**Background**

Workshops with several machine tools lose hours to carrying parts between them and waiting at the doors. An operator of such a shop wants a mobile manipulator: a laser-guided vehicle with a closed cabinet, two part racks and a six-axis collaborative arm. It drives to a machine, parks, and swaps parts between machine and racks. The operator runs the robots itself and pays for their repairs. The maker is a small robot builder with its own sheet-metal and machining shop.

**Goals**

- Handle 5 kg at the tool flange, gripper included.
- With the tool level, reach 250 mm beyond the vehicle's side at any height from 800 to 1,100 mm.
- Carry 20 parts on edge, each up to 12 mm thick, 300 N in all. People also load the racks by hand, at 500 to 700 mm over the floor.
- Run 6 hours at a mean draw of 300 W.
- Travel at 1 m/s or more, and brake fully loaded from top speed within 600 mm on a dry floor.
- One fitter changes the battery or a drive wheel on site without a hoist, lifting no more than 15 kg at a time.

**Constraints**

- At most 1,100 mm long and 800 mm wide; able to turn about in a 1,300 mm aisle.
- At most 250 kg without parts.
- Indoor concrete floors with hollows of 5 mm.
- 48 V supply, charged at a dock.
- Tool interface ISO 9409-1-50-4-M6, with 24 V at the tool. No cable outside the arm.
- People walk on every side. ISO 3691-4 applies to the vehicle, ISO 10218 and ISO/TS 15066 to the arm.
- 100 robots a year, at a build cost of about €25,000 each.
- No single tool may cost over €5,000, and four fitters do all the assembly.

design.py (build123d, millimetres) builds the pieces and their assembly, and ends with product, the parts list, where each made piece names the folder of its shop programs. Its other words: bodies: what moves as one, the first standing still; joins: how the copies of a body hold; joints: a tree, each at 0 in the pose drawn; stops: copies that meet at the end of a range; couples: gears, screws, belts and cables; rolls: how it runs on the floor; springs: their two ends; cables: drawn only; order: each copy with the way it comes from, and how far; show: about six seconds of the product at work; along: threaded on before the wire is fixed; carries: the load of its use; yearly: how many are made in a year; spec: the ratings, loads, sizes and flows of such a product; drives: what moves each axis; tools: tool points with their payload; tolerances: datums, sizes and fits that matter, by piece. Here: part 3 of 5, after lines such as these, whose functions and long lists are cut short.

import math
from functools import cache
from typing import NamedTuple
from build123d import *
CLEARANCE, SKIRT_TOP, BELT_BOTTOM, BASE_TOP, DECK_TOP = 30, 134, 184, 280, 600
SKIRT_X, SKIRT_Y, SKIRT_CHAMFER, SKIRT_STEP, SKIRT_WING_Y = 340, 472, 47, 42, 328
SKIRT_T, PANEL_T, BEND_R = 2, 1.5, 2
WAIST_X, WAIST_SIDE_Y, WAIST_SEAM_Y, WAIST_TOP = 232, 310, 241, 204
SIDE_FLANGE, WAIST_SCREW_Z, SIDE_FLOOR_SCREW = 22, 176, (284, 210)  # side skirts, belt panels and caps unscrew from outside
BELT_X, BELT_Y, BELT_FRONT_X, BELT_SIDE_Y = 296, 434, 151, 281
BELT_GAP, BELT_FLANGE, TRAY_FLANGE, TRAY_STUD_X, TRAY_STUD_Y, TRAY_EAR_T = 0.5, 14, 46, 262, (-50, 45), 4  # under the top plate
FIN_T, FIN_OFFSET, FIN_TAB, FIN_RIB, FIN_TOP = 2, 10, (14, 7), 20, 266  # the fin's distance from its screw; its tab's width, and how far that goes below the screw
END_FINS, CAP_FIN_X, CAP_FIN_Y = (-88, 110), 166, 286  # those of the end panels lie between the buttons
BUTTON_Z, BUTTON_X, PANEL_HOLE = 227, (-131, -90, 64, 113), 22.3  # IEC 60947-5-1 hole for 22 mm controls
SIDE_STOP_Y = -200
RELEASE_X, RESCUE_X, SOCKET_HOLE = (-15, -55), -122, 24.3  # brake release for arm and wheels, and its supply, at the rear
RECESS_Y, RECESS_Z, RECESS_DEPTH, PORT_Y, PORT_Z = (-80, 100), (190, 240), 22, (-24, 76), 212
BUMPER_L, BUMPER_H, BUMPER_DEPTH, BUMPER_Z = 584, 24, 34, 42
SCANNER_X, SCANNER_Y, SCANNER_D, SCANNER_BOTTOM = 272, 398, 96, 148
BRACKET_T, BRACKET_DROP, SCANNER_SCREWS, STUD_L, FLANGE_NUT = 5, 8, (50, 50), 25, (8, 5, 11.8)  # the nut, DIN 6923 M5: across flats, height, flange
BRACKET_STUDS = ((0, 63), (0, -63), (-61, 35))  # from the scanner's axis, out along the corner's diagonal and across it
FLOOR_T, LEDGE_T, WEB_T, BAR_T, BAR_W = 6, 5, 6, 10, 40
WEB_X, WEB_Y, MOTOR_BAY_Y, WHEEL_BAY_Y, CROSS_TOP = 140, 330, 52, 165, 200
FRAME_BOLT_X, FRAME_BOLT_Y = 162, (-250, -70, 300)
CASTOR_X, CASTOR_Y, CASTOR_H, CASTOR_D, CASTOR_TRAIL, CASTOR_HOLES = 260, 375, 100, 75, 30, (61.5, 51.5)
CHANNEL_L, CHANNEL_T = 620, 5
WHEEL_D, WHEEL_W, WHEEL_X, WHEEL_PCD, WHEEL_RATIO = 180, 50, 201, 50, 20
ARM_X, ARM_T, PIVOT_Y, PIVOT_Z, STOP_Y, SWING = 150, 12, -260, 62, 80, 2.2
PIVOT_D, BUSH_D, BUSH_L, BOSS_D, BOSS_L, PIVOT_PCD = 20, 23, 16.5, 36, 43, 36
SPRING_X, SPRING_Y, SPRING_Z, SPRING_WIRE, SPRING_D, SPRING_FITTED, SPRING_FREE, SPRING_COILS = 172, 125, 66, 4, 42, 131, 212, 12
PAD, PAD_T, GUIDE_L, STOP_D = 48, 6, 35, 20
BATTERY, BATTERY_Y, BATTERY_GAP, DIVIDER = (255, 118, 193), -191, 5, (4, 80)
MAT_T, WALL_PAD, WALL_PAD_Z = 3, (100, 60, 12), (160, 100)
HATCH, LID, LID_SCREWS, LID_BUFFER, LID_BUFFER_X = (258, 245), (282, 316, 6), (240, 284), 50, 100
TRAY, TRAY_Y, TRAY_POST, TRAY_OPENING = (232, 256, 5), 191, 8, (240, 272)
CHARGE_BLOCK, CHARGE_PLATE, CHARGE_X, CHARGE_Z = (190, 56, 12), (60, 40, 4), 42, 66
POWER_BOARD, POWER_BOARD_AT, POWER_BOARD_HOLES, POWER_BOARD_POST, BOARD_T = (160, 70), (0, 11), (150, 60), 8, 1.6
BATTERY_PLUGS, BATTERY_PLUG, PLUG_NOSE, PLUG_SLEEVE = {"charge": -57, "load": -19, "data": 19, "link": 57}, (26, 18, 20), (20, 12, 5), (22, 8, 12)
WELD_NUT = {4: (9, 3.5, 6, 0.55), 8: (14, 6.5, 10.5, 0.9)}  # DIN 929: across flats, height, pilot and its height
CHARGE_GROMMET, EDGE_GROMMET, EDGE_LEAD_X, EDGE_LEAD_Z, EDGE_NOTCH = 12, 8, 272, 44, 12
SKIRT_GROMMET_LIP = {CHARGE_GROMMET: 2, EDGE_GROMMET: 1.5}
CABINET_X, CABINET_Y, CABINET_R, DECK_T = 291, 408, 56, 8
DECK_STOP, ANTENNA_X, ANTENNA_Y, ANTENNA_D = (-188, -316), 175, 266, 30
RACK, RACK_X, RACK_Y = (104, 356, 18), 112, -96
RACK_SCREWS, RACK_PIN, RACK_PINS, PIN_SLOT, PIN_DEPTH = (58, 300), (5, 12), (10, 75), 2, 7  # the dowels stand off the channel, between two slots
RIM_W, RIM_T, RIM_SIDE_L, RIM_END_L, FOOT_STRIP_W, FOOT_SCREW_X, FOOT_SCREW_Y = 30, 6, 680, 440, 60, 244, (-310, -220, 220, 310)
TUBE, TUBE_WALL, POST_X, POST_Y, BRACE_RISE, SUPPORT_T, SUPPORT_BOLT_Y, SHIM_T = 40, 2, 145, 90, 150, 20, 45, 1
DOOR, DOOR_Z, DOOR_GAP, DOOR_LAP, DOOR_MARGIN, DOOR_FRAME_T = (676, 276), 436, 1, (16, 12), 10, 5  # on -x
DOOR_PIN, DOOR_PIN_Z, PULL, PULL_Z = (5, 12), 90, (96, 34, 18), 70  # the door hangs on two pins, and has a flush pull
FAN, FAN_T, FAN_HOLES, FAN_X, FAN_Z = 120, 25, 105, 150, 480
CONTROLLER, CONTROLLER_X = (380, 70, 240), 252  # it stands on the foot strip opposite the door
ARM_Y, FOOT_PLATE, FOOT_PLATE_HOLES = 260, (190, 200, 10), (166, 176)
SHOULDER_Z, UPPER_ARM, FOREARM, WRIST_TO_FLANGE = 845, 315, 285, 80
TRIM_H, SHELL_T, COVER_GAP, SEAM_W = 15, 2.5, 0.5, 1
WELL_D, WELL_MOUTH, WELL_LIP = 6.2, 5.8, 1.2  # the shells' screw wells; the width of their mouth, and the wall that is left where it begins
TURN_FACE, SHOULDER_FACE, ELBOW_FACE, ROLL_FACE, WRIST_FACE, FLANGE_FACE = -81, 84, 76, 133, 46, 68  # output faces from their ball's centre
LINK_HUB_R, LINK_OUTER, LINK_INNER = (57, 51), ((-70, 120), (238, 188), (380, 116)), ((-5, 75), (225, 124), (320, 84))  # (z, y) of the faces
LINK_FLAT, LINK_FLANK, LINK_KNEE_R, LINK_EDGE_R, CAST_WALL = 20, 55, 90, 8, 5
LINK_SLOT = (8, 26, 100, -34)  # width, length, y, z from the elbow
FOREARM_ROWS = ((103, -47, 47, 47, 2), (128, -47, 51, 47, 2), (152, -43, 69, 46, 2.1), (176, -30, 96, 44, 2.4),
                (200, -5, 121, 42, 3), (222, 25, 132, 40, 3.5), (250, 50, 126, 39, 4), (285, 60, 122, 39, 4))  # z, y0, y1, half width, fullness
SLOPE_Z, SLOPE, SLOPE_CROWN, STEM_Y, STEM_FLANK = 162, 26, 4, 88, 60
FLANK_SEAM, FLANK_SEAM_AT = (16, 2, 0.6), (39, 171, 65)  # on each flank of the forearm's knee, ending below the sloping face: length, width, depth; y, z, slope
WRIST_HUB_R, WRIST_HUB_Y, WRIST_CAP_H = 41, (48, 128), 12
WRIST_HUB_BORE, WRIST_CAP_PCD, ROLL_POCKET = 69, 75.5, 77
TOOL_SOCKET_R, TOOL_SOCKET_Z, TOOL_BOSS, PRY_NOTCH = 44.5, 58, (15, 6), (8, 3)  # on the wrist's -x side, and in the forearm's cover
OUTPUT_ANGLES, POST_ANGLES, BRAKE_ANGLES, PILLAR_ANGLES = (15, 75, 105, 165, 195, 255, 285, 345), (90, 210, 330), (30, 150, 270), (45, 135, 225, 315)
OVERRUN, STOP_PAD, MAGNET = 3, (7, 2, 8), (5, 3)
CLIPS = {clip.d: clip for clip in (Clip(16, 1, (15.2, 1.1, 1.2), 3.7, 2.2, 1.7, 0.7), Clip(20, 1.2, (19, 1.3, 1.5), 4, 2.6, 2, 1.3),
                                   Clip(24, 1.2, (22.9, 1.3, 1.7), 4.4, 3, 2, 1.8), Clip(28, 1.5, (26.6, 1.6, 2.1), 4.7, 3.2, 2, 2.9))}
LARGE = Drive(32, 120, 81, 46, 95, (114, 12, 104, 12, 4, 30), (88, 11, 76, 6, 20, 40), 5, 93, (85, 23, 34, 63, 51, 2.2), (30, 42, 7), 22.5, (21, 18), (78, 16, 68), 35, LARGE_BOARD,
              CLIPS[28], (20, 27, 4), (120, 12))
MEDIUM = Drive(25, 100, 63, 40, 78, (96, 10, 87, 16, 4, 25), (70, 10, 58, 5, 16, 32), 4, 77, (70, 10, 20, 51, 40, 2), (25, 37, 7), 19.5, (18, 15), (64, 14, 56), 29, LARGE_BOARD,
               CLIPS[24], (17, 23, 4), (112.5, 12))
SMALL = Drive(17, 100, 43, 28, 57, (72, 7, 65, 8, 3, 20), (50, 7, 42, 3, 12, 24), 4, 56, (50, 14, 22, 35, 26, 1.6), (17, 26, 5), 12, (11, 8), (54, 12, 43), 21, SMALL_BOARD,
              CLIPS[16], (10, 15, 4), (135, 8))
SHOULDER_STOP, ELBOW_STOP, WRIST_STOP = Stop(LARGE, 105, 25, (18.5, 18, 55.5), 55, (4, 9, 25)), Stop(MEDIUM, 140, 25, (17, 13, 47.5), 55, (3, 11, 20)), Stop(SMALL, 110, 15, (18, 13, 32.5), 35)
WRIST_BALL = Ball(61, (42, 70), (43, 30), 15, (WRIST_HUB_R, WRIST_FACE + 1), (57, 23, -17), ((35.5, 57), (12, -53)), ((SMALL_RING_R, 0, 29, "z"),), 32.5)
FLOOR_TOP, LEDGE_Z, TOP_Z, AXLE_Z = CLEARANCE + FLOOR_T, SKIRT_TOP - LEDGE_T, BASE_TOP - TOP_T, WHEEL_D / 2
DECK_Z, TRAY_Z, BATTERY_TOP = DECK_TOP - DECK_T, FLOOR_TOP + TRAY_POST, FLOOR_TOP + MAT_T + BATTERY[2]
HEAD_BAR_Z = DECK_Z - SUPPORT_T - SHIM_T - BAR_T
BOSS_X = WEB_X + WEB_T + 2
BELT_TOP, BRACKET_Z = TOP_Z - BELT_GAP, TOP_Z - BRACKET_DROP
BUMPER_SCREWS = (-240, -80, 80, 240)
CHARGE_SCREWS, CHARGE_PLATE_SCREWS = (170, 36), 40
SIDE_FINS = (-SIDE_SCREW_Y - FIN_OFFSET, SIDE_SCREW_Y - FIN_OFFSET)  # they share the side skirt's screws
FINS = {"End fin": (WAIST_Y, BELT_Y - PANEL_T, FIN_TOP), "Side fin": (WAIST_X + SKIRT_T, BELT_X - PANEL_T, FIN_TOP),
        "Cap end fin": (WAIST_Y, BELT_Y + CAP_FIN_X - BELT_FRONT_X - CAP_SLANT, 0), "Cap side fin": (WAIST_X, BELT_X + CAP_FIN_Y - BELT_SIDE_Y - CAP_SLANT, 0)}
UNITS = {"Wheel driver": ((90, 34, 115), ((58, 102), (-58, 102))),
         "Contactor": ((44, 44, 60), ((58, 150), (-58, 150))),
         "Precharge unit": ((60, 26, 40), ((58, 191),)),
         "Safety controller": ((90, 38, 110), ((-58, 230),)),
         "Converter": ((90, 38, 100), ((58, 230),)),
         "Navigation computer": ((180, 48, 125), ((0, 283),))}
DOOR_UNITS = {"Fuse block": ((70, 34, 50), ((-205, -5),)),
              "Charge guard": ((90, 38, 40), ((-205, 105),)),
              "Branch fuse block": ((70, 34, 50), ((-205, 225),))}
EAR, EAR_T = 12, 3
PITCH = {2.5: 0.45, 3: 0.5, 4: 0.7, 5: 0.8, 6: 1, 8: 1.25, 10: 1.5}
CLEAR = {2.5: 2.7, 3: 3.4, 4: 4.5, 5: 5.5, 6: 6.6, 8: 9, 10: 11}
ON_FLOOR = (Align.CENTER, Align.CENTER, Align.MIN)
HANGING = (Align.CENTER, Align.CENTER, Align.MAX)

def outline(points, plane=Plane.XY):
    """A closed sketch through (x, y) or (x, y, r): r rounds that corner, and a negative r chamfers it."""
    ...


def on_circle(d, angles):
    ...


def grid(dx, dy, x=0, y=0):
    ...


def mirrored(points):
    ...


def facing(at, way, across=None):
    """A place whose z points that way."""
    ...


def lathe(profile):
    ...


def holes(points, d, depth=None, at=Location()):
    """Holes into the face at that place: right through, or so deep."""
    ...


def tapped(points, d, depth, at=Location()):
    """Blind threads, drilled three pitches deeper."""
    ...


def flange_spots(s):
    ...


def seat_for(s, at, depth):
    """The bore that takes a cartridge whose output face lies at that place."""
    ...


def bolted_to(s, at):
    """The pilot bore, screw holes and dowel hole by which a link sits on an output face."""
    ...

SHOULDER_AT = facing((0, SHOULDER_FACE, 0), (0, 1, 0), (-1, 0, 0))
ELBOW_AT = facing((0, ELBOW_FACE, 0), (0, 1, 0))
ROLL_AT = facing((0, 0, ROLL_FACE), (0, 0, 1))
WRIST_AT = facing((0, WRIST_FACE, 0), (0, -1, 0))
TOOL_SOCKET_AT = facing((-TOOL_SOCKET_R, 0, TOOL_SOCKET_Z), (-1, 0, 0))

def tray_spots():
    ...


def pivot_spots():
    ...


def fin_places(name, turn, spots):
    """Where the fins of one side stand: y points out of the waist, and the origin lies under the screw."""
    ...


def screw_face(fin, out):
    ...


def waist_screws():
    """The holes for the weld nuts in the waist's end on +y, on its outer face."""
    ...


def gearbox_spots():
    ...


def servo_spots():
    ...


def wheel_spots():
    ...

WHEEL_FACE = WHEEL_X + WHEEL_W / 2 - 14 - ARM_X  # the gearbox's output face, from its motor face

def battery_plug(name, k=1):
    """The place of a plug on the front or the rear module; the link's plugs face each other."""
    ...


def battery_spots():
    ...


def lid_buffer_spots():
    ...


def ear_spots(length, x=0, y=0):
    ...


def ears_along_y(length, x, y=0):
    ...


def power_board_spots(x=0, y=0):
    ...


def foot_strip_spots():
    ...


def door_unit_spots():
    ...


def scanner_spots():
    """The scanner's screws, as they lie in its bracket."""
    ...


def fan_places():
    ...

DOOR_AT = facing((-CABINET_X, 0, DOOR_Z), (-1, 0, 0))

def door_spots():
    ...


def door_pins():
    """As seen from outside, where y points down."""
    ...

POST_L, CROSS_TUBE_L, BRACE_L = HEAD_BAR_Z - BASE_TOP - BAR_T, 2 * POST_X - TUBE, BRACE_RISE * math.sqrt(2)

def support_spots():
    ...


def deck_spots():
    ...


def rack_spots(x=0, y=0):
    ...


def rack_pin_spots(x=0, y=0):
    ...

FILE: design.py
@cache
def ball_body(ball, inset=0):
    """A ball with its neck and collar; with an inset, the room inside."""
    (r0, z0), (r1, z1), r = ball.neck_end, ball.neck_root, ball.r - inset
    end = z0 + math.copysign(inset, z0) * (-1 if ball.lip else 1)
    with BuildSketch() as half:
        Circle(r)
        add(outline([(-1, 0), (r1 - inset, 0), (r1 - inset, z1), (r0 - inset, end, 3 * bool(ball.lip and not inset)), (-1, end)]))
        fillet([v for v in half.vertices() if v.X > 20 and v.Y * z0 > 100 and abs(math.hypot(v.X, v.Y) - r) < 0.01], ball.blend + inset)
        if ball.seam and not inset:
            with Locations(ball.seam):
                Rectangle(5, SEAM_W, align=(Align.MIN, Align.CENTER), mode=Mode.SUBTRACT)
        split(bisect_by=Plane.YZ)
    with BuildPart() as body:
        revolve(Plane.XZ * half.sketch, Axis.Z)
        with Locations(facing((0, 20, 0), (0, 1, 0), (0, 0, 1))):
            Cylinder(ball.collar[0] - inset, ball.collar[1] + inset - 20, align=ON_FLOOR)
        if ball.collar[1] < ball.r:
            split(bisect_by=Plane.XZ.offset(-ball.collar[1] - inset), keep=Keep.TOP)
    return body.part


def girth(ball, z):
    """The radius of a ball or its neck at that height."""
    (r0, z0), (r1, z1) = ball.neck_end, ball.neck_root
    return max(r1 + (r0 - r1) * (z - z1) / (z0 - z1) if z / z1 > 1 else 0, math.sqrt(max(ball.r ** 2 - z * z, 0)))


def seam_screws(ball):
    """(y, z) of the screws that draw the two shells together."""
    return [(6.5 - round(girth(ball, z), 1), z) for z in ball.front_screws] + list(ball.rear_screws)


def well_mouth(ball, y, z):
    """The plane through a screw well's axis that faces the skin. Its origin lies where the wall over the well has thinned to the lip, and x points away from the seam."""
    flare = girth(ball, z - 0.5) - girth(ball, z + 0.5)
    out = Vector(0, math.copysign(1, y), flare).normalized()
    under_skin = Vector(0, y, z) + out * (WELL_D / 2 + WELL_LIP)
    return Plane((-math.sqrt(girth(ball, under_skin.Z) ** 2 - under_skin.Y ** 2), y, z), (-1, 0, 0), out)


@cache
def make_shell(ball, side):
    """One half of a ball. The screws go in from the half on -x; saddles inside both halves rest on the housing."""
    with BuildPart() as room:
        add(ball_body(ball, SHELL_T))
        for y, z in seam_screws(ball):
            with Locations(facing((0, y, z), (1, 0, 0))):
                Cylinder(4.5, 90 if side < 0 else 30, mode=Mode.SUBTRACT)
        for radius, y, z, _ in ball.anchors:
            with Locations(facing((side * radius, y, z), (side, 0, 0))):
                Cylinder(4.8, 40, align=ON_FLOOR, mode=Mode.SUBTRACT)
    with BuildPart() as shell:
        add(ball_body(ball))
        add(room.part, mode=Mode.SUBTRACT)
        split(bisect_by=Plane.YZ, keep=Keep.TOP if side > 0 else Keep.BOTTOM)
        if ball.lip:
            holes([(0, 0)], 2 * ball.lip, SHELL_T + 1, Pos(0, 0, ball.neck_end[1]))
        if side > 0:
            holes(seam_screws(ball), 2.3, 11, Plane.YZ.offset(11).location)
        else:
            holes(seam_screws(ball), 3.3, 5, Plane.YZ.location)
            holes(seam_screws(ball), WELL_D, 60, Plane.YZ.offset(-4).location)
            for y, z in seam_screws(ball):  # a well meets the skin at a glancing angle, so its mouth is opened to a blunt, round lip
                with BuildSketch(well_mouth(ball, y, z)), Locations((2 * WELL_D, 0)):
                    SlotOverall(4 * WELL_D, WELL_MOUTH)
                extrude(amount=WELL_D, mode=Mode.SUBTRACT)
            for radius, y, z, _ in ball.anchors:
                holes([(y, z)], CLEAR[3], 5, Plane.YZ.offset(-radius).location)
                holes([(y, z)], 6.2, 40, Plane.YZ.offset(-radius - 3).location)
    return shell.part


@cache
def make_socket_shell():
    """The wrist's half on -x, with a boss for the tool's socket"""
    d, t = TOOL_BOSS
    with BuildPart() as shell:
        add(make_shell(WRIST_BALL, -1))
        with Locations(TOOL_SOCKET_AT):
            Cylinder(d / 2, t, align=HANGING)
        holes([(0, 0)], 8.3, t, TOOL_SOCKET_AT)
    return shell.part


def ridge(y, flat, flank, z, r=8):
    """A section across z whose face toward -y has a flat and two flanks; the flat is crowned for draft."""
    back = y + (70 - flat) * math.tan(math.radians(flank))
    return outline([(0, y - 0.5), (flat, y, r), (70, back), (70, 300), (-70, 300), (-70, back), (-flat, y, r)], Plane.XY.offset(z))


@cache
def link_envelope(inset=0):
    """The upper link seen along its axes and from the side, before its inner face is hollowed; the outer face is crowned for draft."""
    (r0, r1), lean = (r - inset for r in LINK_HUB_R), math.asin((LINK_HUB_R[0] - LINK_HUB_R[1]) / UPPER_ARM)
    c, s = math.cos(lean), math.sin(lean)
    (z0, y0), (z1, y1), (z2, y2) = LINK_OUTER
    f0, f1 = (SHOULDER_FACE + LARGE.grip, ELBOW_FACE + MEDIUM.grip) if inset else (SHOULDER_FACE, ELBOW_FACE)
    with BuildPart() as envelope:
        with BuildSketch(Plane.XZ):
            with BuildLine():
                ThreePointArc((-r0 * c, r0 * s), (0, -r0), (r0 * c, r0 * s))
                ThreePointArc((r1 * c, UPPER_ARM + r1 * s), (0, UPPER_ARM + r1), (-r1 * c, UPPER_ARM + r1 * s))
                for side in (-1, 1):
                    Line((side * r0 * c, r0 * s), (side * r1 * c, UPPER_ARM + r1 * s))
            make_face()
        extrude(amount=-200)
        sides = [outline([(f0, z0), (y0 - inset - drop, z0), (y1 - inset * 1.05 - drop, z1, LINK_KNEE_R), (y2 - inset * 1.1 - drop, z2), (f1, z2), (f1, 200), (f0, 100)], Plane.YZ.offset(x))
                 for x, drop in ((-60, 1.6), (0, 0), (60, 1.6))]
        loft(sides, ruled=True, mode=Mode.INTERSECT)
        if not inset:
            fillet([e for e in envelope.edges() if min(v.Y for v in e.vertices()) > 100 and abs(e.position_at(0.5).X) > 1 and not
                    (e.geom_type != GeomType.CIRCLE and abs(e.tangent_at(0.5).X) > 0.99 and min(abs(v.X) for v in e.vertices()) < 1 and 100 < e.position_at(0.5).Z < 280)], LINK_EDGE_R)
    return envelope.part


@cache
def link_body(inset=0):
    """The upper link's outside; with an inset, the room inside."""
    with BuildPart() as hollow:
        with BuildSketch(Plane.XZ):
            with Locations((0, UPPER_ARM / 2)):
                Rectangle(130, UPPER_ARM - 12)
            Circle(LINK_HUB_R[0] - inset, mode=Mode.SUBTRACT)
            with Locations((0, UPPER_ARM)):
                Circle(LINK_HUB_R[1] - inset, mode=Mode.SUBTRACT)
        extrude(amount=-200)
        loft([ridge(y + inset * 1.05, LINK_FLAT - inset * 0.55, LINK_FLANK, z) for z, y in LINK_INNER], ruled=True, mode=Mode.SUBTRACT)
    with BuildPart() as body:
        add(link_envelope(inset))
        add(hollow.part, mode=Mode.SUBTRACT)
    return body.part


LINK_HUBS = ((LARGE, SHOULDER_AT), (MEDIUM, Pos(0, 0, UPPER_ARM) * ELBOW_AT))


def opening(s):
    """The diameter of the opening through which a link's output screws are reached."""
    return s.output[0] + 2


@cache
def make_upper_link():
    with BuildPart() as link:
        add(link_body())
        add(link_body(CAST_WALL), mode=Mode.SUBTRACT)
        for s, at in LINK_HUBS:
            holes([(0, 0)], opening(s), 120, at * Pos(0, 0, s.grip + 120))
            bolted_to(s, at)
            holes(on_circle(s.output[2], PILLAR_ANGLES), 3, s.grip, at * Pos(0, 0, s.grip))
        tapped([(x, -y) for x, y in SHOULDER_STOP.lug_screws], 4, 8.5, SHOULDER_AT * Rot(180, 0, 0))  # for the stop lugs
        holes(ELBOW_STOP.lug_screws, 4, MEDIUM.grip, LINK_HUBS[1][1] * Pos(0, 0, MEDIUM.grip))
        with BuildSketch(Plane.YZ.offset(20)):  # the slot in the flank, below the elbow
            with Locations((LINK_SLOT[2], UPPER_ARM + LINK_SLOT[3])):
                SlotOverall(LINK_SLOT[1], LINK_SLOT[0])
        extrude(amount=40, mode=Mode.SUBTRACT)
    return link.part


def flush_cover(skin, lowered, s, at):
    """A lid that fills a link's opening flush with its skin, and stands on four pillars."""
    floor, spots = at * Pos(0, 0, s.grip), on_circle(s.output[2], PILLAR_ANGLES)
    with BuildPart() as room:
        add(lowered)
        with Locations(*(floor * Pos(*p) for p in spots)):
            Cylinder(4.3, 120, align=ON_FLOOR, mode=Mode.SUBTRACT)
    with BuildPart() as cover:
        with Locations(floor):
            Cylinder(opening(s) / 2 - COVER_GAP, 120, align=ON_FLOOR)
        add(skin, mode=Mode.INTERSECT)
        add(room.part, mode=Mode.SUBTRACT)
    return cover.part


@cache
def make_link_cover(hub):
    s, at = LINK_HUBS[hub]
    with BuildPart() as cover:
        add(flush_cover(link_envelope(), Pos(0, -3.3, 0) * link_envelope(), s, at))
        holes(on_circle(s.output[2], PILLAR_ANGLES), CLEAR[3], 120, at * Pos(0, 0, s.grip + 120))
        holes(on_circle(s.output[2], PILLAR_ANGLES), 6, 120, at * Pos(0, 0, s.grip + 123))
    return cover.part


def oval(z, y0, y1, half, n):
    """A section across z: n = 2 is an ellipse, 4 is nearly square."""
    turns = [math.radians(15 * k - 90) for k in range(24)]
    reach = [(abs(math.cos(t)) ** n + abs(math.sin(t)) ** n) ** (-1 / n) for t in turns]
    spots = [Vector(half * q * math.cos(t), (y0 + y1) / 2 + (y1 - y0) / 2 * q * math.sin(t), z) for t, q in zip(turns, reach)]
    return Face(Wire([Edge.make_spline(spots, periodic=True, parameters=list(range(25)))]))


@cache
def under_slope(inset=0):
    """All that lies below the forearm's sloping face, which is crowned."""
    rise, fall = math.tan(math.radians(SLOPE)), 70 * math.tan(math.radians(SLOPE_CROWN))
    z = lambda y: SLOPE_Z + rise * y - inset * math.hypot(1, rise)
    with BuildPart() as wedge:
        loft([outline([(-70, 50), (70, 50), (70, z(y) - fall), (0, z(y), 400), (-70, z(y) - fall)], Plane.XZ.offset(-y)) for y in (-70, 160)], ruled=True)
    return wedge.part


@cache
def forearm_body(inset=0):
    """The forearm's outside without the wrist hub; with an inset, the room inside."""
    lean = lambda z: 1 + 0.45 * (140 < z < 215)
    with BuildPart() as kept:
        add(under_slope(inset))
        extrude(ridge(STEM_Y + inset, LINK_FLAT - inset * 0.6, STEM_FLANK, 100), 200)
    with BuildPart() as body:
        loft([oval(z, y0 + inset, y1 - inset * lean(z), half - inset, n) for z, y0, y1, half, n in FOREARM_ROWS])
        add(kept.part, mode=Mode.INTERSECT)
        if inset:
            split(bisect_by=Plane.XY.offset(ROLL_FACE + SMALL.grip))
    return body.part


@cache
def forearm_skin():
    """The forearm's outside with the short seam on each flank."""
    with BuildPart() as seam:
        with BuildSketch(Plane.YZ), Locations(FLANK_SEAM_AT[:2]):
            SlotOverall(*FLANK_SEAM[:2], FLANK_SEAM_AT[2])
        extrude(amount=60, both=True)
        add(forearm_body(FLANK_SEAM[2]), mode=Mode.SUBTRACT)
    with BuildPart() as skin:
        add(forearm_body())
        add(seam.part, mode=Mode.SUBTRACT)
    return skin.part


HUB_AT = Pos(0, 0, FOREARM) * WRIST_AT
HUB_BACK = facing((0, WRIST_HUB_Y[1], FOREARM), (0, 1, 0))


def cap_spots():
    return on_circle(WRIST_CAP_PCD, (30, 150, 270))


@cache
def make_forearm():
    s, (y0, y1), seat = SMALL, WRIST_HUB_Y, HUB_AT * Pos(0, 0, SMALL.seat)
    with BuildPart() as forearm:
        add(forearm_skin())
        with Locations(HUB_BACK):
            Cylinder(WRIST_HUB_R, y1 - y0, align=HANGING)
        add(forearm_room(), mode=Mode.SUBTRACT)
        holes([(0, 0)], ROLL_POCKET, 40, ROLL_AT)
        holes([(0, 0)], opening(s), 60, ROLL_AT * Pos(0, 0, s.grip + 60))
        bolted_to(s, ROLL_AT)
        holes(on_circle(s.output[2], PILLAR_ANGLES), 3, s.grip, ROLL_AT * Pos(0, 0, s.grip))
        holes([(0, 0)], s.flange[0] + 2, 40, seat * Pos(0, 0, 40))
        holes([(0, 0)], WRIST_HUB_BORE, y1 - STEM_Y, HUB_BACK)
        holes([(0, 0)], 2 * WRIST_HUB_R + 1, 3, HUB_BACK * Pos(0, 0, 3))
        seat_for(s, HUB_AT, 12)
        holes(flange_spots(s), s.flange[4], 10, seat)
        tapped(cap_spots(), 3, 7, HUB_BACK)
    return forearm.part


@cache
def forearm_room():
    """The cable way from the forearm roll up into the wrist hub."""
    with BuildPart() as room:
        add(forearm_body(CAST_WALL))
        split(bisect_by=Plane.XY.offset(FOREARM - 15), keep=Keep.BOTTOM)
    return room.part


@cache
def make_forearm_cover():
    """Magnets in its pillars hold it on four screw heads, and a blade lifts it by the notch in its low edge."""
    spots, heads = on_circle(SMALL.output[2], PILLAR_ANGLES), ROLL_AT * Pos(0, 0, SMALL.grip + 3)
    with BuildPart() as cover:
        add(flush_cover(under_slope(), under_slope(3), SMALL, ROLL_AT))
        holes(spots, 10, 3, heads)
        holes(spots, MAGNET[0] + 0.3, MAGNET[1], heads * Pos(0, 0, MAGNET[1]))
        with BuildSketch(Plane(heads)):
            with Locations((0, COVER_GAP - opening(SMALL) / 2)):
                RectangleRounded(PRY_NOTCH[0], 2 * PRY_NOTCH[1], 1)
        extrude(amount=40, mode=Mode.SUBTRACT)
    return cover.part


@cache
def make_wrist_cap():
    r, bore = WRIST_HUB_R, WRIST_HUB_BORE / 2
    with BuildPart() as cap:
        revolve(lathe([(0, WRIST_CAP_H), (r, WRIST_CAP_H, 11), (r, 0), (bore - 0.5, 0), (bore - 0.5, WRIST_CAP_H - 2, 5), (0, WRIST_CAP_H - 2)]), Axis.Z)
        holes(cap_spots(), CLEAR[3])
        holes(on_circle(WRIST_CAP_PCD + 2, (30, 150, 270)), 8, WRIST_CAP_H - 3, Pos(0, 0, WRIST_CAP_H))
    return cap.part


# ======== Where each copy lies, what it moves with, and when it goes in

WHITE, BLACK, ALU, STEEL = "#ececee paint", "black plastic", "aluminium 6061-T6", "mild steel S235"
UP, DOWN, ALONG = Vector(0, 0, 1), Vector(0, 0, -1), Vector(0, 1, 0)
pieces, places, bodies = {}, {}, {"chassis": []}
joins, joints, couples, drives, stops, springs, wheels, order = [], [], [], [], [], [], [], []


def made(name, material, finish, **more):
    pieces[name] = {"folder": name.lower().replace(" ", "_"), "material": material, "finish": finish, **more}


def bought(name, sold_as, material=None, finish=None, grams=None, **more):
    pieces[name] = {"bought": sold_as, **({"material": material, "finish": finish, "grams": grams} if material else {}), **more}


def threads(spots, d, z0, z1, male=False, pitch=None):
    return [{"male": male, "d": d, "pitch": pitch or PITCH[d], "from": [x, y, z0], "to": [x, y, z1]} for x, y in spots]


def put(name, where, body="chassis"):
    """Places one copy, or a list of them, and gives the names."""
    if isinstance(where, list):
        return [put(name, place, body) for place in where]
    places.setdefault(name, []).append(where)
    bodies.setdefault(body, []).append(f"{name}-{len(places[name])}")
    return bodies[body][-1]


def way(place, sign=1):
    return Plane(place).z_dir * sign


def numbers(vector):
    return [round(v, 3) + 0.0 for v in vector]


def step(copies, source=None, travel=None):
    return {"put": copies if isinstance(copies, list) else [copies], **({"from": numbers(source), "travel": travel} if source is not None else {})}

def group(name, steps, source, travel):
    return [{"group": name, "steps": steps}, step("@" + name, source, travel)]


def screw_in(kind, d, length, at, spots, body="chassis"):
    """Screws whose heads bear on the face at that place."""
    name = f"{kind} M{d}x{length}" if kind != "Tapping screw" else f"{kind} {d}x{length}"
    standard = {"Cap screw": "ISO4762", "Button screw": "ISO7380", "Countersunk screw": "ISO10642", "Pan screw": "ISO7045", "Tapping screw": "TAPPING"}[kind]
    sold, name = name.replace(kind, standard), name + ", thread lock" * (kind in ("Cap screw", "Button screw"))
    bought(name, sold)
    return step(put(name, [at * Pos(*p) for p in spots], body), way(at), length + 2)


def join(first, others, how):
    joins.extend([first, other, how] for other in (others if isinstance(others, list) else [others]))


def hinge(name, on, moves, at, limit=None, **more):
    joints.append({"name": name, "type": "hinge", "on": on, "moves": moves, "at": numbers(at.position), "axis": numbers(way(at)), **({"range": [-limit, limit]} if limit else {}), **more})


def dowel_at(d, length, at, body):
    bought(f"Dowel {d}x{length}", f"ISO2338 {d}x{length}")
    return put(f"Dowel {d}x{length}", at, body)


def circlip(clip, at, body="chassis"):
    bought(f"Circlip {clip.d}", "shaft circlip DIN 471 {} x {}, groove {} x {}".format(clip.d, clip.t, *clip.groove), "spring steel", "blackened steel", clip.grams)
    return put(f"Circlip {clip.d}", at, body)


HALF_TURN, FLIP = Rot(0, 0, 180), Rot(180, 0, 0)
BOTH_ENDS = [Location(), HALF_TURN]

for name in ("Foot bar", "Frame post", "Cross tube", "Brace", "Head bar"):
    made(name, STEEL, "grey paint")
for name in ("Floor plate", "Front floor plate", "Side web", "Cross web", "Battery divider", "Top bar", "Castor channel", "Spring pad", "Spring guide", "Swing arm", "Pivot boss",
             "Ledge plate", "Top plate", "Side rim", "End rim", "Foot strip", "Door frame"):
    made(name, STEEL, WHITE)
for name in ("Front skirt", "Rear skirt", "Side skirt", "Waist end", "Belt floor", "Front belt", "Rear belt", "Control belt", "Plain belt", "Plain cap", "Scanner cap", *FINS, "Cabinet shell", "Service door"):
    made(name, "steel DC01", WHITE)
for name in ("Port tray", "Shoulder hub cover", "Elbow hub cover", "Forearm cover", "Wrist cap",
             *(f"{ball} shell {side}" for ball in ("Shoulder", "Elbow", "Wrist") for side in ("left", "right"))):
    made(name, "PA12", WHITE)
for name in ("Electronics tray", "Battery lid", "Scanner bracket", "Support plate", "Shoulder housing", "Elbow housing", "Wrist housing", "Trim ring"):
    made(name, ALU, "aluminium")
for name in ("Deck", "Foot plate", "Pedestal"):
    made(name, ALU, WHITE)
for name in ("Upper link", "Forearm"):
    made(name, "aluminium A356", WHITE)
made("Tool flange", ALU, "aluminium")
made("Pivot pin", "steel C45", "blackened steel")
made("Suspension spring", "spring steel", "blackened steel")
made("Bumper rail", "aluminium 6063-T6", "black paint")
made("Charging block", "acetal (POM)", BLACK)
made("Charging plate", "copper", "nickel")
made("Head shim", "steel DC01", "zinc steel")
made("Battery mat", "rubber", "black rubber")
made("Wall pad", "rubber", "black rubber")
made("Rack", "acetal (POM)", BLACK)
made("Power board", "FR4", "green")
made("Drive board", "FR4", "green")
made("Large drive board", "FR4", "green")


def with_weld_nuts(sheet, d, faces, spots, travel):
    """A sheet comes down into place with its nuts welded on those faces."""
    bought(f"Weld nut M{d}", f"hexagon weld nut DIN 929 M{d}", STEEL, WHITE, round(0.011 * d ** 3, 1), threads=threads([(0, 0)], d, -WELD_NUT[d][3], WELD_NUT[d][1]))
    steps = [step(put(f"Weld nut M{d}", [at * Pos(*p) for p in spots]), way(at), 10) for at in faces]
    join(sheet, [nut for fitted in steps for nut in fitted["put"]], "weld")
    return group(sheet.lower(), [step(sheet), *steps], UP, travel)


def build_chassis():
    floors = [put("Floor plate", Pos(0, 0, CLEARANCE)), put("Front floor plate", Pos(0, 0, CLEARANCE) * HALF_TURN)]
    webs = put("Side web", [Pos(WEB_X, 0), Pos(-WEB_X - WEB_T, 0)])
    cross = put("Cross web", [Pos(0, y) for y in (WEB_T / 2 - WEB_Y, -MOTOR_BAY_Y - WEB_T / 2, MOTOR_BAY_Y + WEB_T / 2, WEB_Y - WEB_T / 2)])
    bars = put("Top bar", [Pos(x, 0, TOP_Z - BAR_T) for x in (FRAME_BOLT_X, -FRAME_BOLT_X)])
    channels = put("Castor channel", [Pos(0, y, CASTOR_H) for y in (CASTOR_Y, -CASTOR_Y)])
    divider = put("Battery divider", Pos(0, BATTERY_Y, FLOOR_TOP))
    steps = [step(floors[0]), step(webs, UP, 240), step(floors[1], DOWN, 20), step([*cross, divider], UP, 240)]
    for k, side in enumerate((1, -1)):
        pad = put("Spring pad", Pos(side * (WEB_X + WEB_T + PAD / 2), SPRING_Y, SPRING_Z + SPRING_FITTED) * Rot(0, 0, 90 - 90 * side))
        guide = put("Spring guide", Pos(side * SPRING_X, SPRING_Y, SPRING_Z + SPRING_FITTED) * FLIP)
        steps += group(f"spring seat {k + 1}", [step(pad), step(guide, DOWN, 10)], Vector(side, 0, 0), 60)
        join(webs[k], [*floors, *cross, divider, bars[k], *channels, pad], "weld")
        join(pad, guide, "weld")
    ledges = put("Ledge plate", [turn * Pos(0, 0, LEDGE_Z) for turn in BOTH_ENDS])
    skirts = [put("Rear skirt", Pos(0, 0, CLEARANCE)), put("Front skirt", Pos(0, 0, CLEARANCE) * HALF_TURN)]
    waists = put("Waist end", [turn * Pos(0, 0, SKIRT_TOP) for turn in BOTH_ENDS])
    belt_floor = put("Belt floor", Pos(0, 0, WAIST_TOP))
    join(belt_floor, waists, "weld")
    for k, walls in enumerate((cross[2:], cross[:2])):
        join(floors[k], [*walls, skirts[k]], "weld")
        join(ledges[k], [channels[k], skirts[k], waists[k]], "weld")
    steps.append(step(bars, UP, 20))
    for channel, y in zip(channels, (CASTOR_Y, -CASTOR_Y)):
        steps += with_weld_nuts(channel, 8, [Pos(0, y, CASTOR_H + CHANNEL_T)], [p for x in (-CASTOR_X, CASTOR_X) for p in grid(*CASTOR_HOLES, x)], 180)
    steps += with_weld_nuts(skirts[0], 4, [facing((0, SKIRT_Y - SKIRT_T, CHARGE_Z), (0, -1, 0))], grid(*CHARGE_SCREWS), 250)
    steps += with_weld_nuts(skirts[1], 4, [facing((0, SKIRT_T - SKIRT_Y, BUMPER_Z), (0, 1, 0))], [(x, 0) for x in BUMPER_SCREWS], 250)
    steps.append(step(ledges, UP, 150))
    for waist, turn in zip(waists, BOTH_ENDS):
        steps += with_weld_nuts(waist, 4, [turn * at * Pos(0, 0, -SKIRT_T) * FLIP for at in waist_screws()], [(0, 0)], 150)
    # The chassis, like each other weldment, is powder coated after its last weld and before anything is fitted; the order has no such step
    order.extend([*steps, step(belt_floor, UP, 100)])
    for d, skirt, end, x, z in ((CHARGE_GROMMET, skirts[0], 1, -CHARGE_X, CHARGE_Z), (CHARGE_GROMMET, skirts[0], 1, CHARGE_X, CHARGE_Z), (EDGE_GROMMET, skirts[1], -1, -EDGE_LEAD_X, EDGE_LEAD_Z)):
        bought(f"Skirt grommet {d}", f"rubber grommet {d} x {d - 2 * SKIRT_GROMMET_LIP[d]:g}, for a 2 mm panel", "rubber", "black rubber", round(0.08 * d, 1), flexible=True)
        grommet = put(f"Skirt grommet {d}", facing((x, end * SKIRT_Y, z), (0, end, 0)))
        join(skirt, grommet, "snap")
        order.append(step(grommet, ALONG * end, 10))


def build_castors():
    sold = "swivel castor with polyurethane wheel 75 x 25, plate for M8 screws, 100 high, 75 kg"
    bought("Castor plate", sold, "zinc steel", "zinc steel", 153)
    bought("Castor fork", sold, "zinc steel", "zinc steel", 194)
    bought("Castor wheel", sold, "rubber", "grey", 87)
    for k, (x, y) in enumerate(mirrored([(CASTOR_X, CASTOR_Y)]), 1):
        at, axle = Pos(x, y, CASTOR_H), facing((x, y + CASTOR_TRAIL, CASTOR_D / 2), (1, 0, 0))
        unit = [put("Castor plate", at), put("Castor fork", at * Rot(0, 0, -90), f"castor fork {k}"), put("Castor wheel", axle, f"castor wheel {k}")]
        hinge(f"castor swivel {k}", "chassis", f"castor fork {k}", at)
        hinge(f"castor roll {k}", f"castor fork {k}", f"castor wheel {k}", axle)
        wheels.append([f"castor roll {k}", unit[2]])
        order.extend([step(unit, DOWN, 110), screw_in("Cap screw", 8, 16, at * Pos(0, 0, -2.5) * FLIP, grid(*CASTOR_HOLES))])


def build_wheel_unit(name, side):
    gearbox, servo = f"planetary wheel gearbox 80, {WHEEL_RATIO} to 1, 40 N m, with output bearings", "servo motor 60, 48 V 400 W, 1.27 N m, 3000 rpm, with safety encoder and 24 V brake 1.5 N m"
    tyre = "polyurethane drive wheel 180 x 50, flange mounted, 400 kg"
    bought("Wheel gearbox housing", gearbox, "alloy steel", "blackened steel", 1500, threads=threads(servo_spots(), 5, 0, 10))
    bought("Wheel gearbox output", gearbox, "alloy steel", "bright steel", 750, threads=threads(wheel_spots(), 6, WHEEL_FACE, WHEEL_FACE - 12))
    bought("Wheel gearbox input", gearbox, "alloy steel", "bright steel", 45)
    bought("Wheel motor case", servo, "aluminium", "black paint", 1400)
    bought("Wheel motor shaft", servo, "steel", "bright steel", 400)
    bought("Drive wheel hub", tyre, "aluminium", "aluminium", 850)
    bought("Drive wheel tyre", tyre, "rubber", "dark grey rubber", 460)
    bought("Pivot bush", "flanged plain bush 20 x 23 x 16.5, polymer", "acetal", "beige plastic", 3)
    bought("Stop buffer", "rubber stop bush 20 x 12 with steel sleeve, bore 8", "rubber", "black rubber", 8)  # its sleeve isn't drawn apart
    swing, wheel, rotor, out = f"{name} swing arm", f"{name} wheel", f"{name} wheel rotor", Vector(side, 0, 0)
    on_axle = lambda x, y=0, sign=1, z=AXLE_Z: facing((side * x, y, z), (side * sign, 0, 0), (0, side * sign, 0))
    on_pivot = lambda x, sign=1: on_axle(x, PIVOT_Y, sign, PIVOT_Z)
    motor_face, hub_face = on_axle(ARM_X), on_axle(ARM_X + WHEEL_FACE)
    arm = put("Swing arm", Pos(side * (ARM_X + ARM_T / 2), 0, AXLE_Z), swing)
    boss = put("Pivot boss", on_pivot(BOSS_X), swing)
    pad = put("Spring pad", Pos(side * (ARM_X + PAD / 2), SPRING_Y, SPRING_Z - PAD_T) * Rot(0, 0, 90 + 90 * side), swing)
    guide = put("Spring guide", Pos(side * SPRING_X, SPRING_Y, SPRING_Z), swing)
    bushes = put("Pivot bush", [on_pivot(BOSS_X), on_pivot(BOSS_X + BOSS_L, -1)], swing)
    gears = [put("Wheel gearbox housing", motor_face, swing), put("Wheel gearbox output", motor_face, wheel), put("Wheel gearbox input", motor_face, rotor)]
    motor = [put("Wheel motor case", motor_face, swing), put("Wheel motor shaft", motor_face, rotor)]
    tyres = [put("Drive wheel hub", hub_face, wheel), put("Drive wheel tyre", hub_face, wheel)]
    spring = put("Suspension spring", Pos(side * SPRING_X, SPRING_Y, SPRING_Z))
    pin = put("Pivot pin", on_pivot(WEB_X))
    clip = circlip(CLIPS[PIVOT_D], on_pivot(BOSS_X + BOSS_L + 1.75))
    buffer = put("Stop buffer", on_axle(ARM_X, STOP_Y, -1), swing)
    join(arm, [boss, pad], "weld")
    join(pad, guide, "weld")
    join(boss, bushes, "press")
    join(pin, clip, "snap")
    order.extend([*group(f"{name} wheel unit", [
        step(arm), step(boss, out, 50), step(pad, UP, 20), step(guide, UP, 20), step(bushes[0], -out, 20), step(bushes[1], out, 20), step(gears, out, 30),
        screw_in("Cap screw", 6, 20, on_axle(ARM_X + ARM_T + 8), gearbox_spots(), swing), step(motor, -out, 40), screw_in("Cap screw", 5, 16, on_axle(ARM_X - 8, 0, -1), servo_spots(), swing),
        step(tyres, out, 60), screw_in("Cap screw", 6, 16, hub_face * Pos(0, 0, 8), wheel_spots(), wheel), step(spring, UP, GUIDE_L + 15)], DOWN, 200),
        step(pin, -out, 62), screw_in("Button screw", 6, 12, on_pivot(WEB_X - 6, -1), pivot_spots()), step(clip, out, 8),
        step(buffer, -out, 15), screw_in("Cap screw", 8, 20, on_axle(ARM_X - 12, STOP_Y, -1), [(0, 0)], swing),
        step(put("Side skirt", Rot(0, 0, 90 - 90 * side)), out, 110),
        screw_in("Button screw", 4, 8, Pos(0, 0, CLEARANCE - SKIRT_T) * FLIP, [(side * SIDE_FLOOR_SCREW[0], end * SIDE_FLOOR_SCREW[1]) for end in (-1, 1)])])
    hinge(f"{name} suspension", "chassis", swing, facing((side * ARM_X, PIVOT_Y, PIVOT_Z), (1, 0, 0)), SWING)
    hinge(wheel, swing, wheel, facing((side * WHEEL_X, 0, AXLE_Z), (1, 0, 0)))
    hinge(rotor, swing, rotor, facing((side * ARM_X, 0, AXLE_Z), (1, 0, 0)))
    stops.extend({"joint": f"{name} suspension", "at": end, "between": [buffer, f"Side web-{(3 - side) // 2}"]} for end in (-SWING, SWING))
    springs.append({"copy": spring, "from": ["chassis", [side * SPRING_X, SPRING_Y, SPRING_Z + SPRING_FITTED]], "to": [swing, [side * SPRING_X, SPRING_Y, SPRING_Z]]})
    couples.append({"follows": rotor, "drive": wheel, "ratio": WHEEL_RATIO, "between": [gears[2], gears[1]], "unit": True})
    drives.append({"joint": wheel, "by": motor, "rated": 24, "peak": 70, "speed": 780, "brake": True})
    wheels.append([wheel, tyres[1]])


def standoffs(d, length, stud, at, spots, body="chassis"):
    name = f"Standoff M{d}x{length}"
    bought(name, f"hexagon standoff M{d} x {length}, male and female", "brass", "nickel", round(0.04 * d * length + 0.1, 1),
           threads=threads([(0, 0)], d, 0, -stud, True) + threads([(0, 0)], d, length, length * 0.25))
    return step(put(name, [at * Pos(*p) for p in spots], body), way(at), stud + 2)


def build_electrics():
    bought("Wheel driver", "servo driver 48 V 15 A, 30 A peak, CAN, with 24 V logic supply, brake output, encoder output, safe stop and safe torque off", "aluminium", "black paint", 420)
    bought("Contactor", "DC contactor 48 V 100 A, coil 24 V 3 W, with mirror contact", "pa6", BLACK, 200)
    bought("Precharge unit", "precharge relay 48 V with resistor 22 ohms 50 W, coil 24 V", "aluminium", "aluminium", 110)
    bought("Safety controller", "safety controller 24 V, two channels, with delayed outputs, contactor monitoring and two encoder inputs", "pa6", "yellow plastic", 350)
    bought("Converter", "DC converter 48 V to 24 V, 240 W", "aluminium", "aluminium", 560)
    bought("Navigation computer", "fanless computer 24 V 30 W with inertial unit, CAN, Ethernet and radio", "aluminium", "dark grey paint", 1400)
    bought("Contact edge", "safety contact edge 24 x 30, 584 long, 8k2, lead out of the back 20 from one end", "rubber", "black rubber", 330)
    bought("Antistatic strap", "antistatic earthing strap 20 x 2", "rubber", "black rubber", 5)
    top = Pos(0, 0, TRAY_Z + TRAY[2])
    steps = [step(put("Electronics tray", Pos(0, 0, TRAY_Z)))]
    for name, ((length, _, _), spots) in UNITS.items():
        steps += [step(put(name, [top * Pos(*p) for p in spots]), UP, 130), screw_in("Cap screw", 4, 8, top * Pos(0, 0, EAR_T), [p for x, y in spots for p in ear_spots(length, x, y)])]
    rear, wall = facing((0, SKIRT_Y, CHARGE_Z), (0, 1, 0)), (WEB_Y - MOTOR_BAY_Y) / 2 - WEB_T
    plates = [rear * Pos(x, 0, CHARGE_BLOCK[2]) for x in (-CHARGE_X, CHARGE_X)]
    front = Pos(0, -SKIRT_Y, BUMPER_Z) * HALF_TURN
    rail, edge = put("Bumper rail", front), put("Contact edge", front)
    mats = put("Battery mat", [Pos(*p, FLOOR_TOP) for p in battery_spots()])
    join(rail, edge, "press")
    join("Front floor plate-1", mats, "glue")
    pads = []
    for web, x, y in (("Side web-1", 1, 0), ("Side web-2", -1, 0), ("Cross web-1", 0, -1), ("Cross web-2", 0, 1)):
        pads.append(step(put("Wall pad", facing((x * WEB_X, BATTERY_Y + y * wall, WALL_PAD_Z[abs(y)]), (-x, -y, 0))), Vector(-x, -y, 0), 20))
        join(web, pads[-1]["put"], "glue")
    order.extend([standoffs(5, TRAY_POST, 6, Pos(0, 0, FLOOR_TOP), tray_spots()), *group("electronics", steps, UP, 240), screw_in("Button screw", 5, 10, top, tray_spots()),
                  step(mats, UP, 240), *pads,
                  step(put("Charging block", rear), ALONG, 20), screw_in("Cap screw", 4, 16, rear * Pos(0, 0, CHARGE_BLOCK[2] - 4), grid(*CHARGE_SCREWS)), step(put("Charging plate", plates), ALONG, 20),
                  screw_in("Countersunk screw", 4, 12, rear * Pos(0, 0, CHARGE_BLOCK[2] + CHARGE_PLATE[2]), [(x + s * CHARGE_PLATE_SCREWS / 2, 0) for x in (-CHARGE_X, CHARGE_X) for s in (-1, 1)]),
                  step(rail, -ALONG, 20), screw_in("Button screw", 4, 8, facing((0, -SKIRT_Y - 2, BUMPER_Z), (0, -1, 0)), [(x, 0) for x in BUMPER_SCREWS]), step(edge, Vector(-1, 0, 0), BUMPER_L + 10),
                  step(put("Antistatic strap", Pos(0, CASTOR_Y, CLEARANCE)), DOWN, 20), screw_in("Button screw", 5, 8, Pos(0, CASTOR_Y, CLEARANCE - 2) * FLIP, [(0, 0)])])


def control(name, at, panel):
    """A 22 mm control in a panel of that thickness."""
    sold, collar, cap = {"Stop button": ("emergency stop button with 40 mm mushroom, 22 mm, latching, 2 NC", "#d2231e plastic", "#d2231e plastic"),
                         "Power button": ("latching push button 22 mm, 1 NO, lit 24 V", BLACK, "white plastic"),
                         "Start button": ("push button 22 mm, 1 NO, lit green 24 V", "#19a980 plastic", "#19a980 plastic"),
                         "Release button": ("flush push button 22 mm, 2 NO", BLACK, "blue plastic"),
                         "White button": ("push button 22 mm, 1 NO, lit white 24 V", "chrome", "white plastic")}[name]
    bought(name + " body", sold, "pa6", collar, 38, threads=threads([(0, 0)], 22, -13, -0.5, True, 1.5))
    bought(name + " head", sold, "pa6", cap, 14 if name == "Stop button" else 3)
    bought("Control nut", "fixing ring M22 x 1.5", "pa6", "grey plastic", 4, threads=threads([(0, 0)], 22, 0, 6, False, 1.5))
    body = put(name + " body", at)
    head = put(name + " head", at, body.lower() if name == "Stop button" else "chassis")
    if name == "Stop button":
        joints.append({"name": body.lower(), "type": "slide", "on": "chassis", "moves": body.lower(), "at": numbers(at.position), "axis": numbers(way(at, -1)), "range": [0, 5], "holds_by": [head, body]})
    return [step([body, head], way(at), 55), step(put("Control nut", at * Pos(0, 0, -panel) * FLIP), way(at, -1), 50)]


def with_fins(sheet, fins, fittings=()):
    """A belt panel or cap with its fins, given by name and place. It slides in level, and is screwed to the waist from outside, just below the belt."""
    welded = [step(put(name, at), way(screw_face(at, 0), -1), 10) for name, at in fins]
    join(sheet, [fitted["put"][0] for fitted in welded], "weld")
    out = sum((way(screw_face(at, 0)) for _, at in fins), Vector()).normalized()
    screws = [screw_in("Button screw", 4, 10 if name == "Side fin" else 8, screw_face(at, FIN_T), [(0, 0)]) for name, at in fins]
    return [*group(sheet.lower(), [step(sheet), *welded, *fittings], out, 190), *screws]


def build_top():
    """The top plate goes on with the scanners' studs. Scanners, caps and belt panels follow from outside, and each comes off again without the top plate."""
    scanner = "safety laser scanner 24 V, 270 degrees"
    bought("Scanner body", scanner, "aluminium", "dark grey paint", 950, threads=threads(grid(*SCANNER_SCREWS), 5, 0, -9))
    bought("Scanner window", scanner, "PC", BLACK, 150)
    bought("Weld stud", f"weld stud M5 x {STUD_L}, ISO 13918 PT, steel 4.8", STEEL, "bright steel", 3.3, threads=threads([(0, 0)], 5, 2, STUD_L, True))
    bought("Flange nut", "serrated flange nut M5, class 8, zinc plated, DIN 6923", "zinc steel", "zinc steel", 2.1, threads=threads([(0, 0)], 5, 0, FLANGE_NUT[1]))
    bought("Clinch stud", "STUD M4x12")
    bought("Panel socket", "panel socket M24 for network or USB, with rubber cap", "pa6", BLACK, 22, threads=threads([(0, 0)], 24, 0, -14, True, 1.5))
    bought("Rescue socket", "panel socket M24, 2 poles, 24 V 16 A, with rubber cap", "pa6", BLACK, 22, threads=threads([(0, 0)], 24, 0, -14, True, 1.5))
    bought("Socket nut", "fixing ring M24 x 1.5", "pa6", BLACK, 3, threads=threads([(0, 0)], 24, 0, 4, False, 1.5))
    plate, brackets = put("Top plate", Pos(0, 0, TOP_Z)), [turn * Pos(SCANNER_X, SCANNER_Y, BRACKET_Z) * Rot(0, 0, 45) for turn in BOTH_ENDS]
    spots = [at * Pos(*p) for at in brackets for p in BRACKET_STUDS]
    studs = put("Weld stud", [at * Pos(0, 0, BRACKET_DROP) * FLIP for at in spots])
    join(plate, studs, "weld")
    order.extend(group("top", [step(plate), step(studs, DOWN, 10), step(put("Flange nut", spots), DOWN, STUD_L)], UP, 40))
    for k, at in enumerate(brackets, 1):
        hung = at * Pos(0, 0, -BRACKET_T) * Rot(0, 0, -45)
        unit = [step(put("Scanner bracket", at)), step([put("Scanner body", hung), put("Scanner window", hung)], DOWN, 20), screw_in("Countersunk screw", 5, 12, at, scanner_spots())]
        order.extend(group(f"scanner {k}", unit, Plane(at).x_dir, 160))
        for x, y in BRACKET_STUDS:  # a spanner reaches both nuts of each stud from the side, with the cap off
            aside = Plane(at).x_dir + Plane(at).y_dir * math.copysign(1, y)
            order.append({"put": [put("Flange nut", at * Pos(x, y, -BRACKET_T) * FLIP)], "path": [[0, 0, -14], numbers(aside.normalized() * 120)]})
    front, rear, controls = put("Front belt", HALF_TURN), put("Rear belt", Location()), []
    for name, x in zip(("Power button", "Start button", "White button", "White button"), BUTTON_X):
        controls += control(name, facing((x, -BELT_Y, BUTTON_Z), (0, -1, 0)), PANEL_T)
    fins = lambda name, turn, *along: [(name, at) for at in fin_places(name, turn, along)]
    order.extend(with_fins(front, fins("End fin", 180, *END_FINS), controls))
    inlet = facing((RESCUE_X, BELT_Y, BUTTON_Z), (0, 1, 0))
    controls = [step(put("Rescue socket", inlet), ALONG, 30), step(put("Socket nut", inlet * Pos(0, 0, -PANEL_T) * FLIP), -ALONG, 25)]
    for x in RELEASE_X:
        controls += control("Release button", facing((x, BELT_Y, BUTTON_Z), (0, 1, 0)), PANEL_T)
    order.extend(with_fins(rear, fins("End fin", 0, *END_FINS), controls))
    ports, ears = [facing((BELT_X - RECESS_DEPTH, y, PORT_Z), (1, 0, 0)) for y in PORT_Y], [Pos(TRAY_STUD_X, y, BELT_TOP) * FLIP for y in TRAY_STUD_Y]
    side, studs = put("Control belt", Rot(0, 0, -90)), put("Clinch stud", ears)
    join(side, studs, "press")
    tray = [step(put("Port tray", Pos(BELT_X - PANEL_T, 0))), step(put("Panel socket", ports), Vector(1, 0, 0), 50), step(put("Socket nut", [p * Pos(0, 0, -3) * FLIP for p in ports]), Vector(-1, 0, 0), 25)]
    controls = [step(studs, UP, 14), *group("port tray", tray, DOWN, 100), step(put("Lock nut", [at * Pos(0, 0, PANEL_T + TRAY_EAR_T) for at in ears]), DOWN, 10),
                *control("Stop button", facing((BELT_X, SIDE_STOP_Y, BUTTON_Z), (1, 0, 0)), PANEL_T)]
    order.extend([*with_fins(side, fins("Side fin", -90, *SIDE_FINS), controls), *with_fins(put("Plain belt", Rot(0, 0, 90)), fins("Side fin", 90, *SIDE_FINS))])
    for name, i in (("Plain cap", -1), ("Scanner cap", 1)):
        for turn in (0, 180):
            order.extend(with_fins(put(name, Rot(0, 0, turn)), fins("Cap end fin", turn, i * CAP_FIN_X) + fins("Cap side fin", turn - 90 * i, -i * CAP_FIN_Y)))


def build_battery():
    """The battery's modules go in, and come out, one at a time through the top plate's hatch and the cabinet's door. Their plugs pull straight up in the hatch.
    All fuses stand behind that door."""
    buffer = f"rubber buffer {LID_BUFFER} x {LID_BUFFER}, one tapped hole M10"
    bought("Battery", "battery module LiFePO4 48 V 20 Ah, 40 A, for use in parallel, with protection, thermistor and charge input", "ABS case", "blue plastic", 10000)
    bought("Battery plug", "keyed right-angle plug for the battery module, 2 poles of 80 A and 4 signals, touch-proof", "pa6", "orange plastic", 22)
    bought("Lid buffer plate", buffer, "zinc steel", "zinc steel", 43, threads=threads([(0, 0)], 10, 0, 11))
    bought("Lid buffer rubber", buffer, "rubber", "black rubber", 105)
    bought("Fuse block", "covered fuse block 58 V with main fuse 80 A, converter fuse 10 A and return bar", "pa6", "grey plastic", 180)
    bought("Branch fuse block", "covered fuse block 58 V with fuses 20 A, 20 A and 30 A and return bar", "pa6", "grey plastic", 180)
    bought("Charge guard", "ideal diode module 60 V 30 A with fuse 25 A", "aluminium", "black paint", 190)
    lid, plate = Pos(0, BATTERY_Y, BASE_TOP), Pos(0, 0, BASE_TOP)
    top, under = lid * Pos(0, 0, LID[2]), [lid * Pos(*p) * FLIP for p in lid_buffer_spots()]
    steps = [step(put("Battery lid", lid)), *(step([put("Lid buffer plate", at), put("Lid buffer rubber", at)], DOWN, 10) for at in under), screw_in("Cap screw", 10, 16, top, lid_buffer_spots())]
    board, posts = plate * Pos(*POWER_BOARD_AT, POWER_BOARD_POST), power_board_spots(*POWER_BOARD_AT)
    modules = put("Battery", [Pos(*p, FLOOR_TOP + MAT_T) for p in battery_spots()])
    plugs = [put("Battery plug", [battery_plug("link", 0)]), put("Battery plug", [battery_plug(name) for name in BATTERY_PLUGS])]
    for module, fitted in zip(modules, plugs):
        join(module, fitted, "press")
    order.extend([*(step(module, UP, 250) for module in modules), step(plugs[0] + plugs[1], UP, 50), *group("battery lid", steps, UP, 60), screw_in("Cap screw", 6, 12, top, grid(*LID_SCREWS)),
                  standoffs(3, POWER_BOARD_POST, 6, plate, posts), step(put("Power board", board), UP, 20), screw_in("Pan screw", 3, 6, board * Pos(0, 0, BOARD_T), power_board_spots()),
                  step([put(name, plate * Pos(*spot) * Rot(0, 0, 90)) for name, (_, (spot,)) in DOOR_UNITS.items()], UP, 20), screw_in("Cap screw", 4, 8, plate * Pos(0, 0, EAR_T), door_unit_spots())])


def build_cabinet():
    bought("Fan frame", "fan 120 x 25, 24 V 3 W", "pa6", BLACK, 110)
    bought("Fan impeller", "fan 120 x 25, 24 V 3 W", "pa6", BLACK, 45)
    bought("Lock nut", "ISO10511 M4")
    bought("Arm controller", "arm controller 48 V 1.2 kW, with 24 V logic supply, safety inputs and monitoring, two fused motor outputs, brake supply, fieldbus master and brake chopper",
           "steel case", "dark grey paint", 7000)
    bought("Door pull", "snap-in flush pull {} x {}, for a 1.5 mm panel".format(*PULL), "ABS", "white plastic", 14, flexible=True)
    bought("Antenna", "flat antenna 2.4 and 5 GHz, M16 stud", "ABS", BLACK, 15, threads=threads([(0, 0)], 16, 0, -18, True, 1.5))
    bought("Antenna nut", "fixing ring M16 x 1.5", "pa6", BLACK, 2, threads=threads([(0, 0)], 16, 0, 5, False, 1.5))
    low = BASE_TOP + BAR_T
    feet = put("Foot bar", [Pos(FRAME_BOLT_X, 0, low - BAR_T / 2), Pos(-FRAME_BOLT_X, 0, low - BAR_T / 2) * Rot(0, 180, 0)])
    posts = put("Frame post", [Pos(x, ARM_Y + y, low + POST_L / 2) for x in (POST_X, -POST_X) for y in (-POST_Y, POST_Y)])
    heads = put("Head bar", [Pos(x, ARM_Y, HEAD_BAR_Z) for x in (POST_X, -POST_X)])
    braces = put("Brace", [Pos(x, ARM_Y - POST_Y - TUBE / 2 - BRACE_RISE / 2, low + BRACE_RISE / 2) * Rot(-45, 0, 0) for x in (POST_X, -POST_X)])
    cross = put("Cross tube", [Pos(0, ARM_Y + y, HEAD_BAR_Z - TUBE) * Rot(0, 90, 0) for y in (-POST_Y, POST_Y)])
    for k in range(2):
        join(feet[k], [*posts[2 * k:2 * k + 2], braces[k]], "weld")
        join(heads[k], posts[2 * k:2 * k + 2], "weld")
        join(braces[k], posts[2 * k], "weld")
        join(cross[k], posts[k::2], "weld")
    frame = [step(cross[0]), step(posts[::2], -ALONG, 50), step(feet, DOWN, 20), step(posts[1::2], UP, 20), step(cross[1], ALONG, 50), step(heads, UP, 20), step(braces, -ALONG, 50)]
    shell = put("Cabinet shell", Location())
    inner_x, inner_y = CABINET_X - PANEL_T, CABINET_Y - PANEL_T
    rims = put("Side rim", [turn * Pos(inner_x, 0, DECK_Z - RIM_T) for turn in BOTH_ENDS]) + put("End rim", [turn * Pos(0, inner_y, DECK_Z - RIM_T) * Rot(0, 0, 90) for turn in BOTH_ENDS])
    strips = put("Foot strip", [turn * Pos(inner_x, 0, BASE_TOP) for turn in BOTH_ENDS])
    door_frame = put("Door frame", DOOR_AT * Pos(0, 0, -PANEL_T - DOOR_FRAME_T))
    join(shell, [*rims, *strips, door_frame], "weld")
    pins = [dowel_at(*DOOR_PIN, DOOR_AT * Pos(*p, -PANEL_T - DOOR_FRAME_T), "chassis") for p in door_pins()]
    door, pull = put("Service door", DOOR_AT * Pos(0, 0, -PANEL_T)), put("Door pull", DOOR_AT * Pos(0, -PULL_Z))
    join(door_frame, pins, "press")  # m6 in H7, both drawn at their nominal size
    join(door, pull, "snap")
    walls = [step(shell), step(door_frame, way(DOOR_AT, -1), 20), step(rims, UP, 20), step(strips, DOWN, 20), step(pins, way(DOOR_AT), 10),
             step(put("Arm controller", Pos(CONTROLLER_X, 0, BASE_TOP + RIM_T) * Rot(0, 0, 90)), Vector(-1, 0, 0), 80),
             screw_in("Cap screw", 4, 8, Pos(0, 0, BASE_TOP + RIM_T + EAR_T), ears_along_y(CONTROLLER[0], CONTROLLER_X))]
    for at in fan_places():
        walls += [step([put("Fan frame", at), put("Fan impeller", at)], -ALONG, 30), screw_in("Button screw", 4, 35, at * Pos(0, 0, -PANEL_T) * FLIP, grid(FAN_HOLES, FAN_HOLES)),
                  step(put("Lock nut", [at * Pos(*p, FAN_T) for p in grid(FAN_HOLES, FAN_HOLES)]), -ALONG, 12)]
    top, antennas = Pos(0, 0, DECK_TOP), [Pos(x, ANTENNA_Y, DECK_TOP) for x in (-ANTENNA_X, ANTENNA_X)]
    deck = [step(put("Deck", top)), *control("Stop button", top * Pos(*DECK_STOP), 4), step(put("Antenna", antennas), UP, 25), step(put("Antenna nut", [p * Pos(0, 0, -DECK_T) * FLIP for p in antennas]), DOWN, 15)]
    pins = [dowel_at(*RACK_PIN, Pos(*p, DECK_Z + 1), "chassis") for x in (-RACK_X, RACK_X) for p in rack_pin_spots(x, RACK_Y)]
    join("Deck-1", pins, "press")  # m6 in H7, both drawn at their nominal size
    deck.append(step(pins, UP, 14))
    bolts = [{"put": screw_in("Cap screw", 10, 30, Pos(0, 0, low), [(x, y) for y in FRAME_BOLT_Y])["put"], "path": [[0, 0, 32], [x, 0, 0]]} for x in (-FRAME_BOLT_X, FRAME_BOLT_X)]
    order.extend([*group("cabinet frame", frame, UP, 30), *bolts,
                  *group("cabinet shell", walls, UP, 320), screw_in("Cap screw", 6, 12, Pos(0, 0, BASE_TOP + RIM_T), foot_strip_spots()),
                  step(put("Head shim", [Pos(x, ARM_Y, HEAD_BAR_Z + BAR_T) for x in (POST_X, -POST_X)]), UP, 40), step(put("Support plate", Pos(0, ARM_Y, DECK_Z)), UP, 30), screw_in("Cap screw", 8, 20, Pos(0, ARM_Y, DECK_Z - 9), support_spots()),
                  *group("deck", deck, UP, 60), screw_in("Countersunk screw", 6, 16, top, deck_spots()),
                  step(put("Rack", [top * Pos(x, RACK_Y) for x in (-RACK_X, RACK_X)]), UP, 20), screw_in("Cap screw", 4, 12, top * Pos(0, 0, 4), rack_spots(-RACK_X, RACK_Y) + rack_spots(RACK_X, RACK_Y)),
                  *group("door", [step(door), step(pull, way(DOOR_AT), 25)], way(DOOR_AT), 30), screw_in("Button screw", 4, 6, DOOR_AT, door_spots())])


# Rated and peak torque at the output, motor torque, brake torque; grams of the reducer's and the motor's three parts, and of the brake
RATINGS = {32: (130, 233, 2.4, 2, (750, 880, 310), (291, 170, 170), 380), 25: (60, 110, 0.75, 1, (520, 460, 180), (89, 103, 55), 230), 17: (25, 37, 0.42, 0.4, (230, 168, 62), (69, 43, 40), 130)}
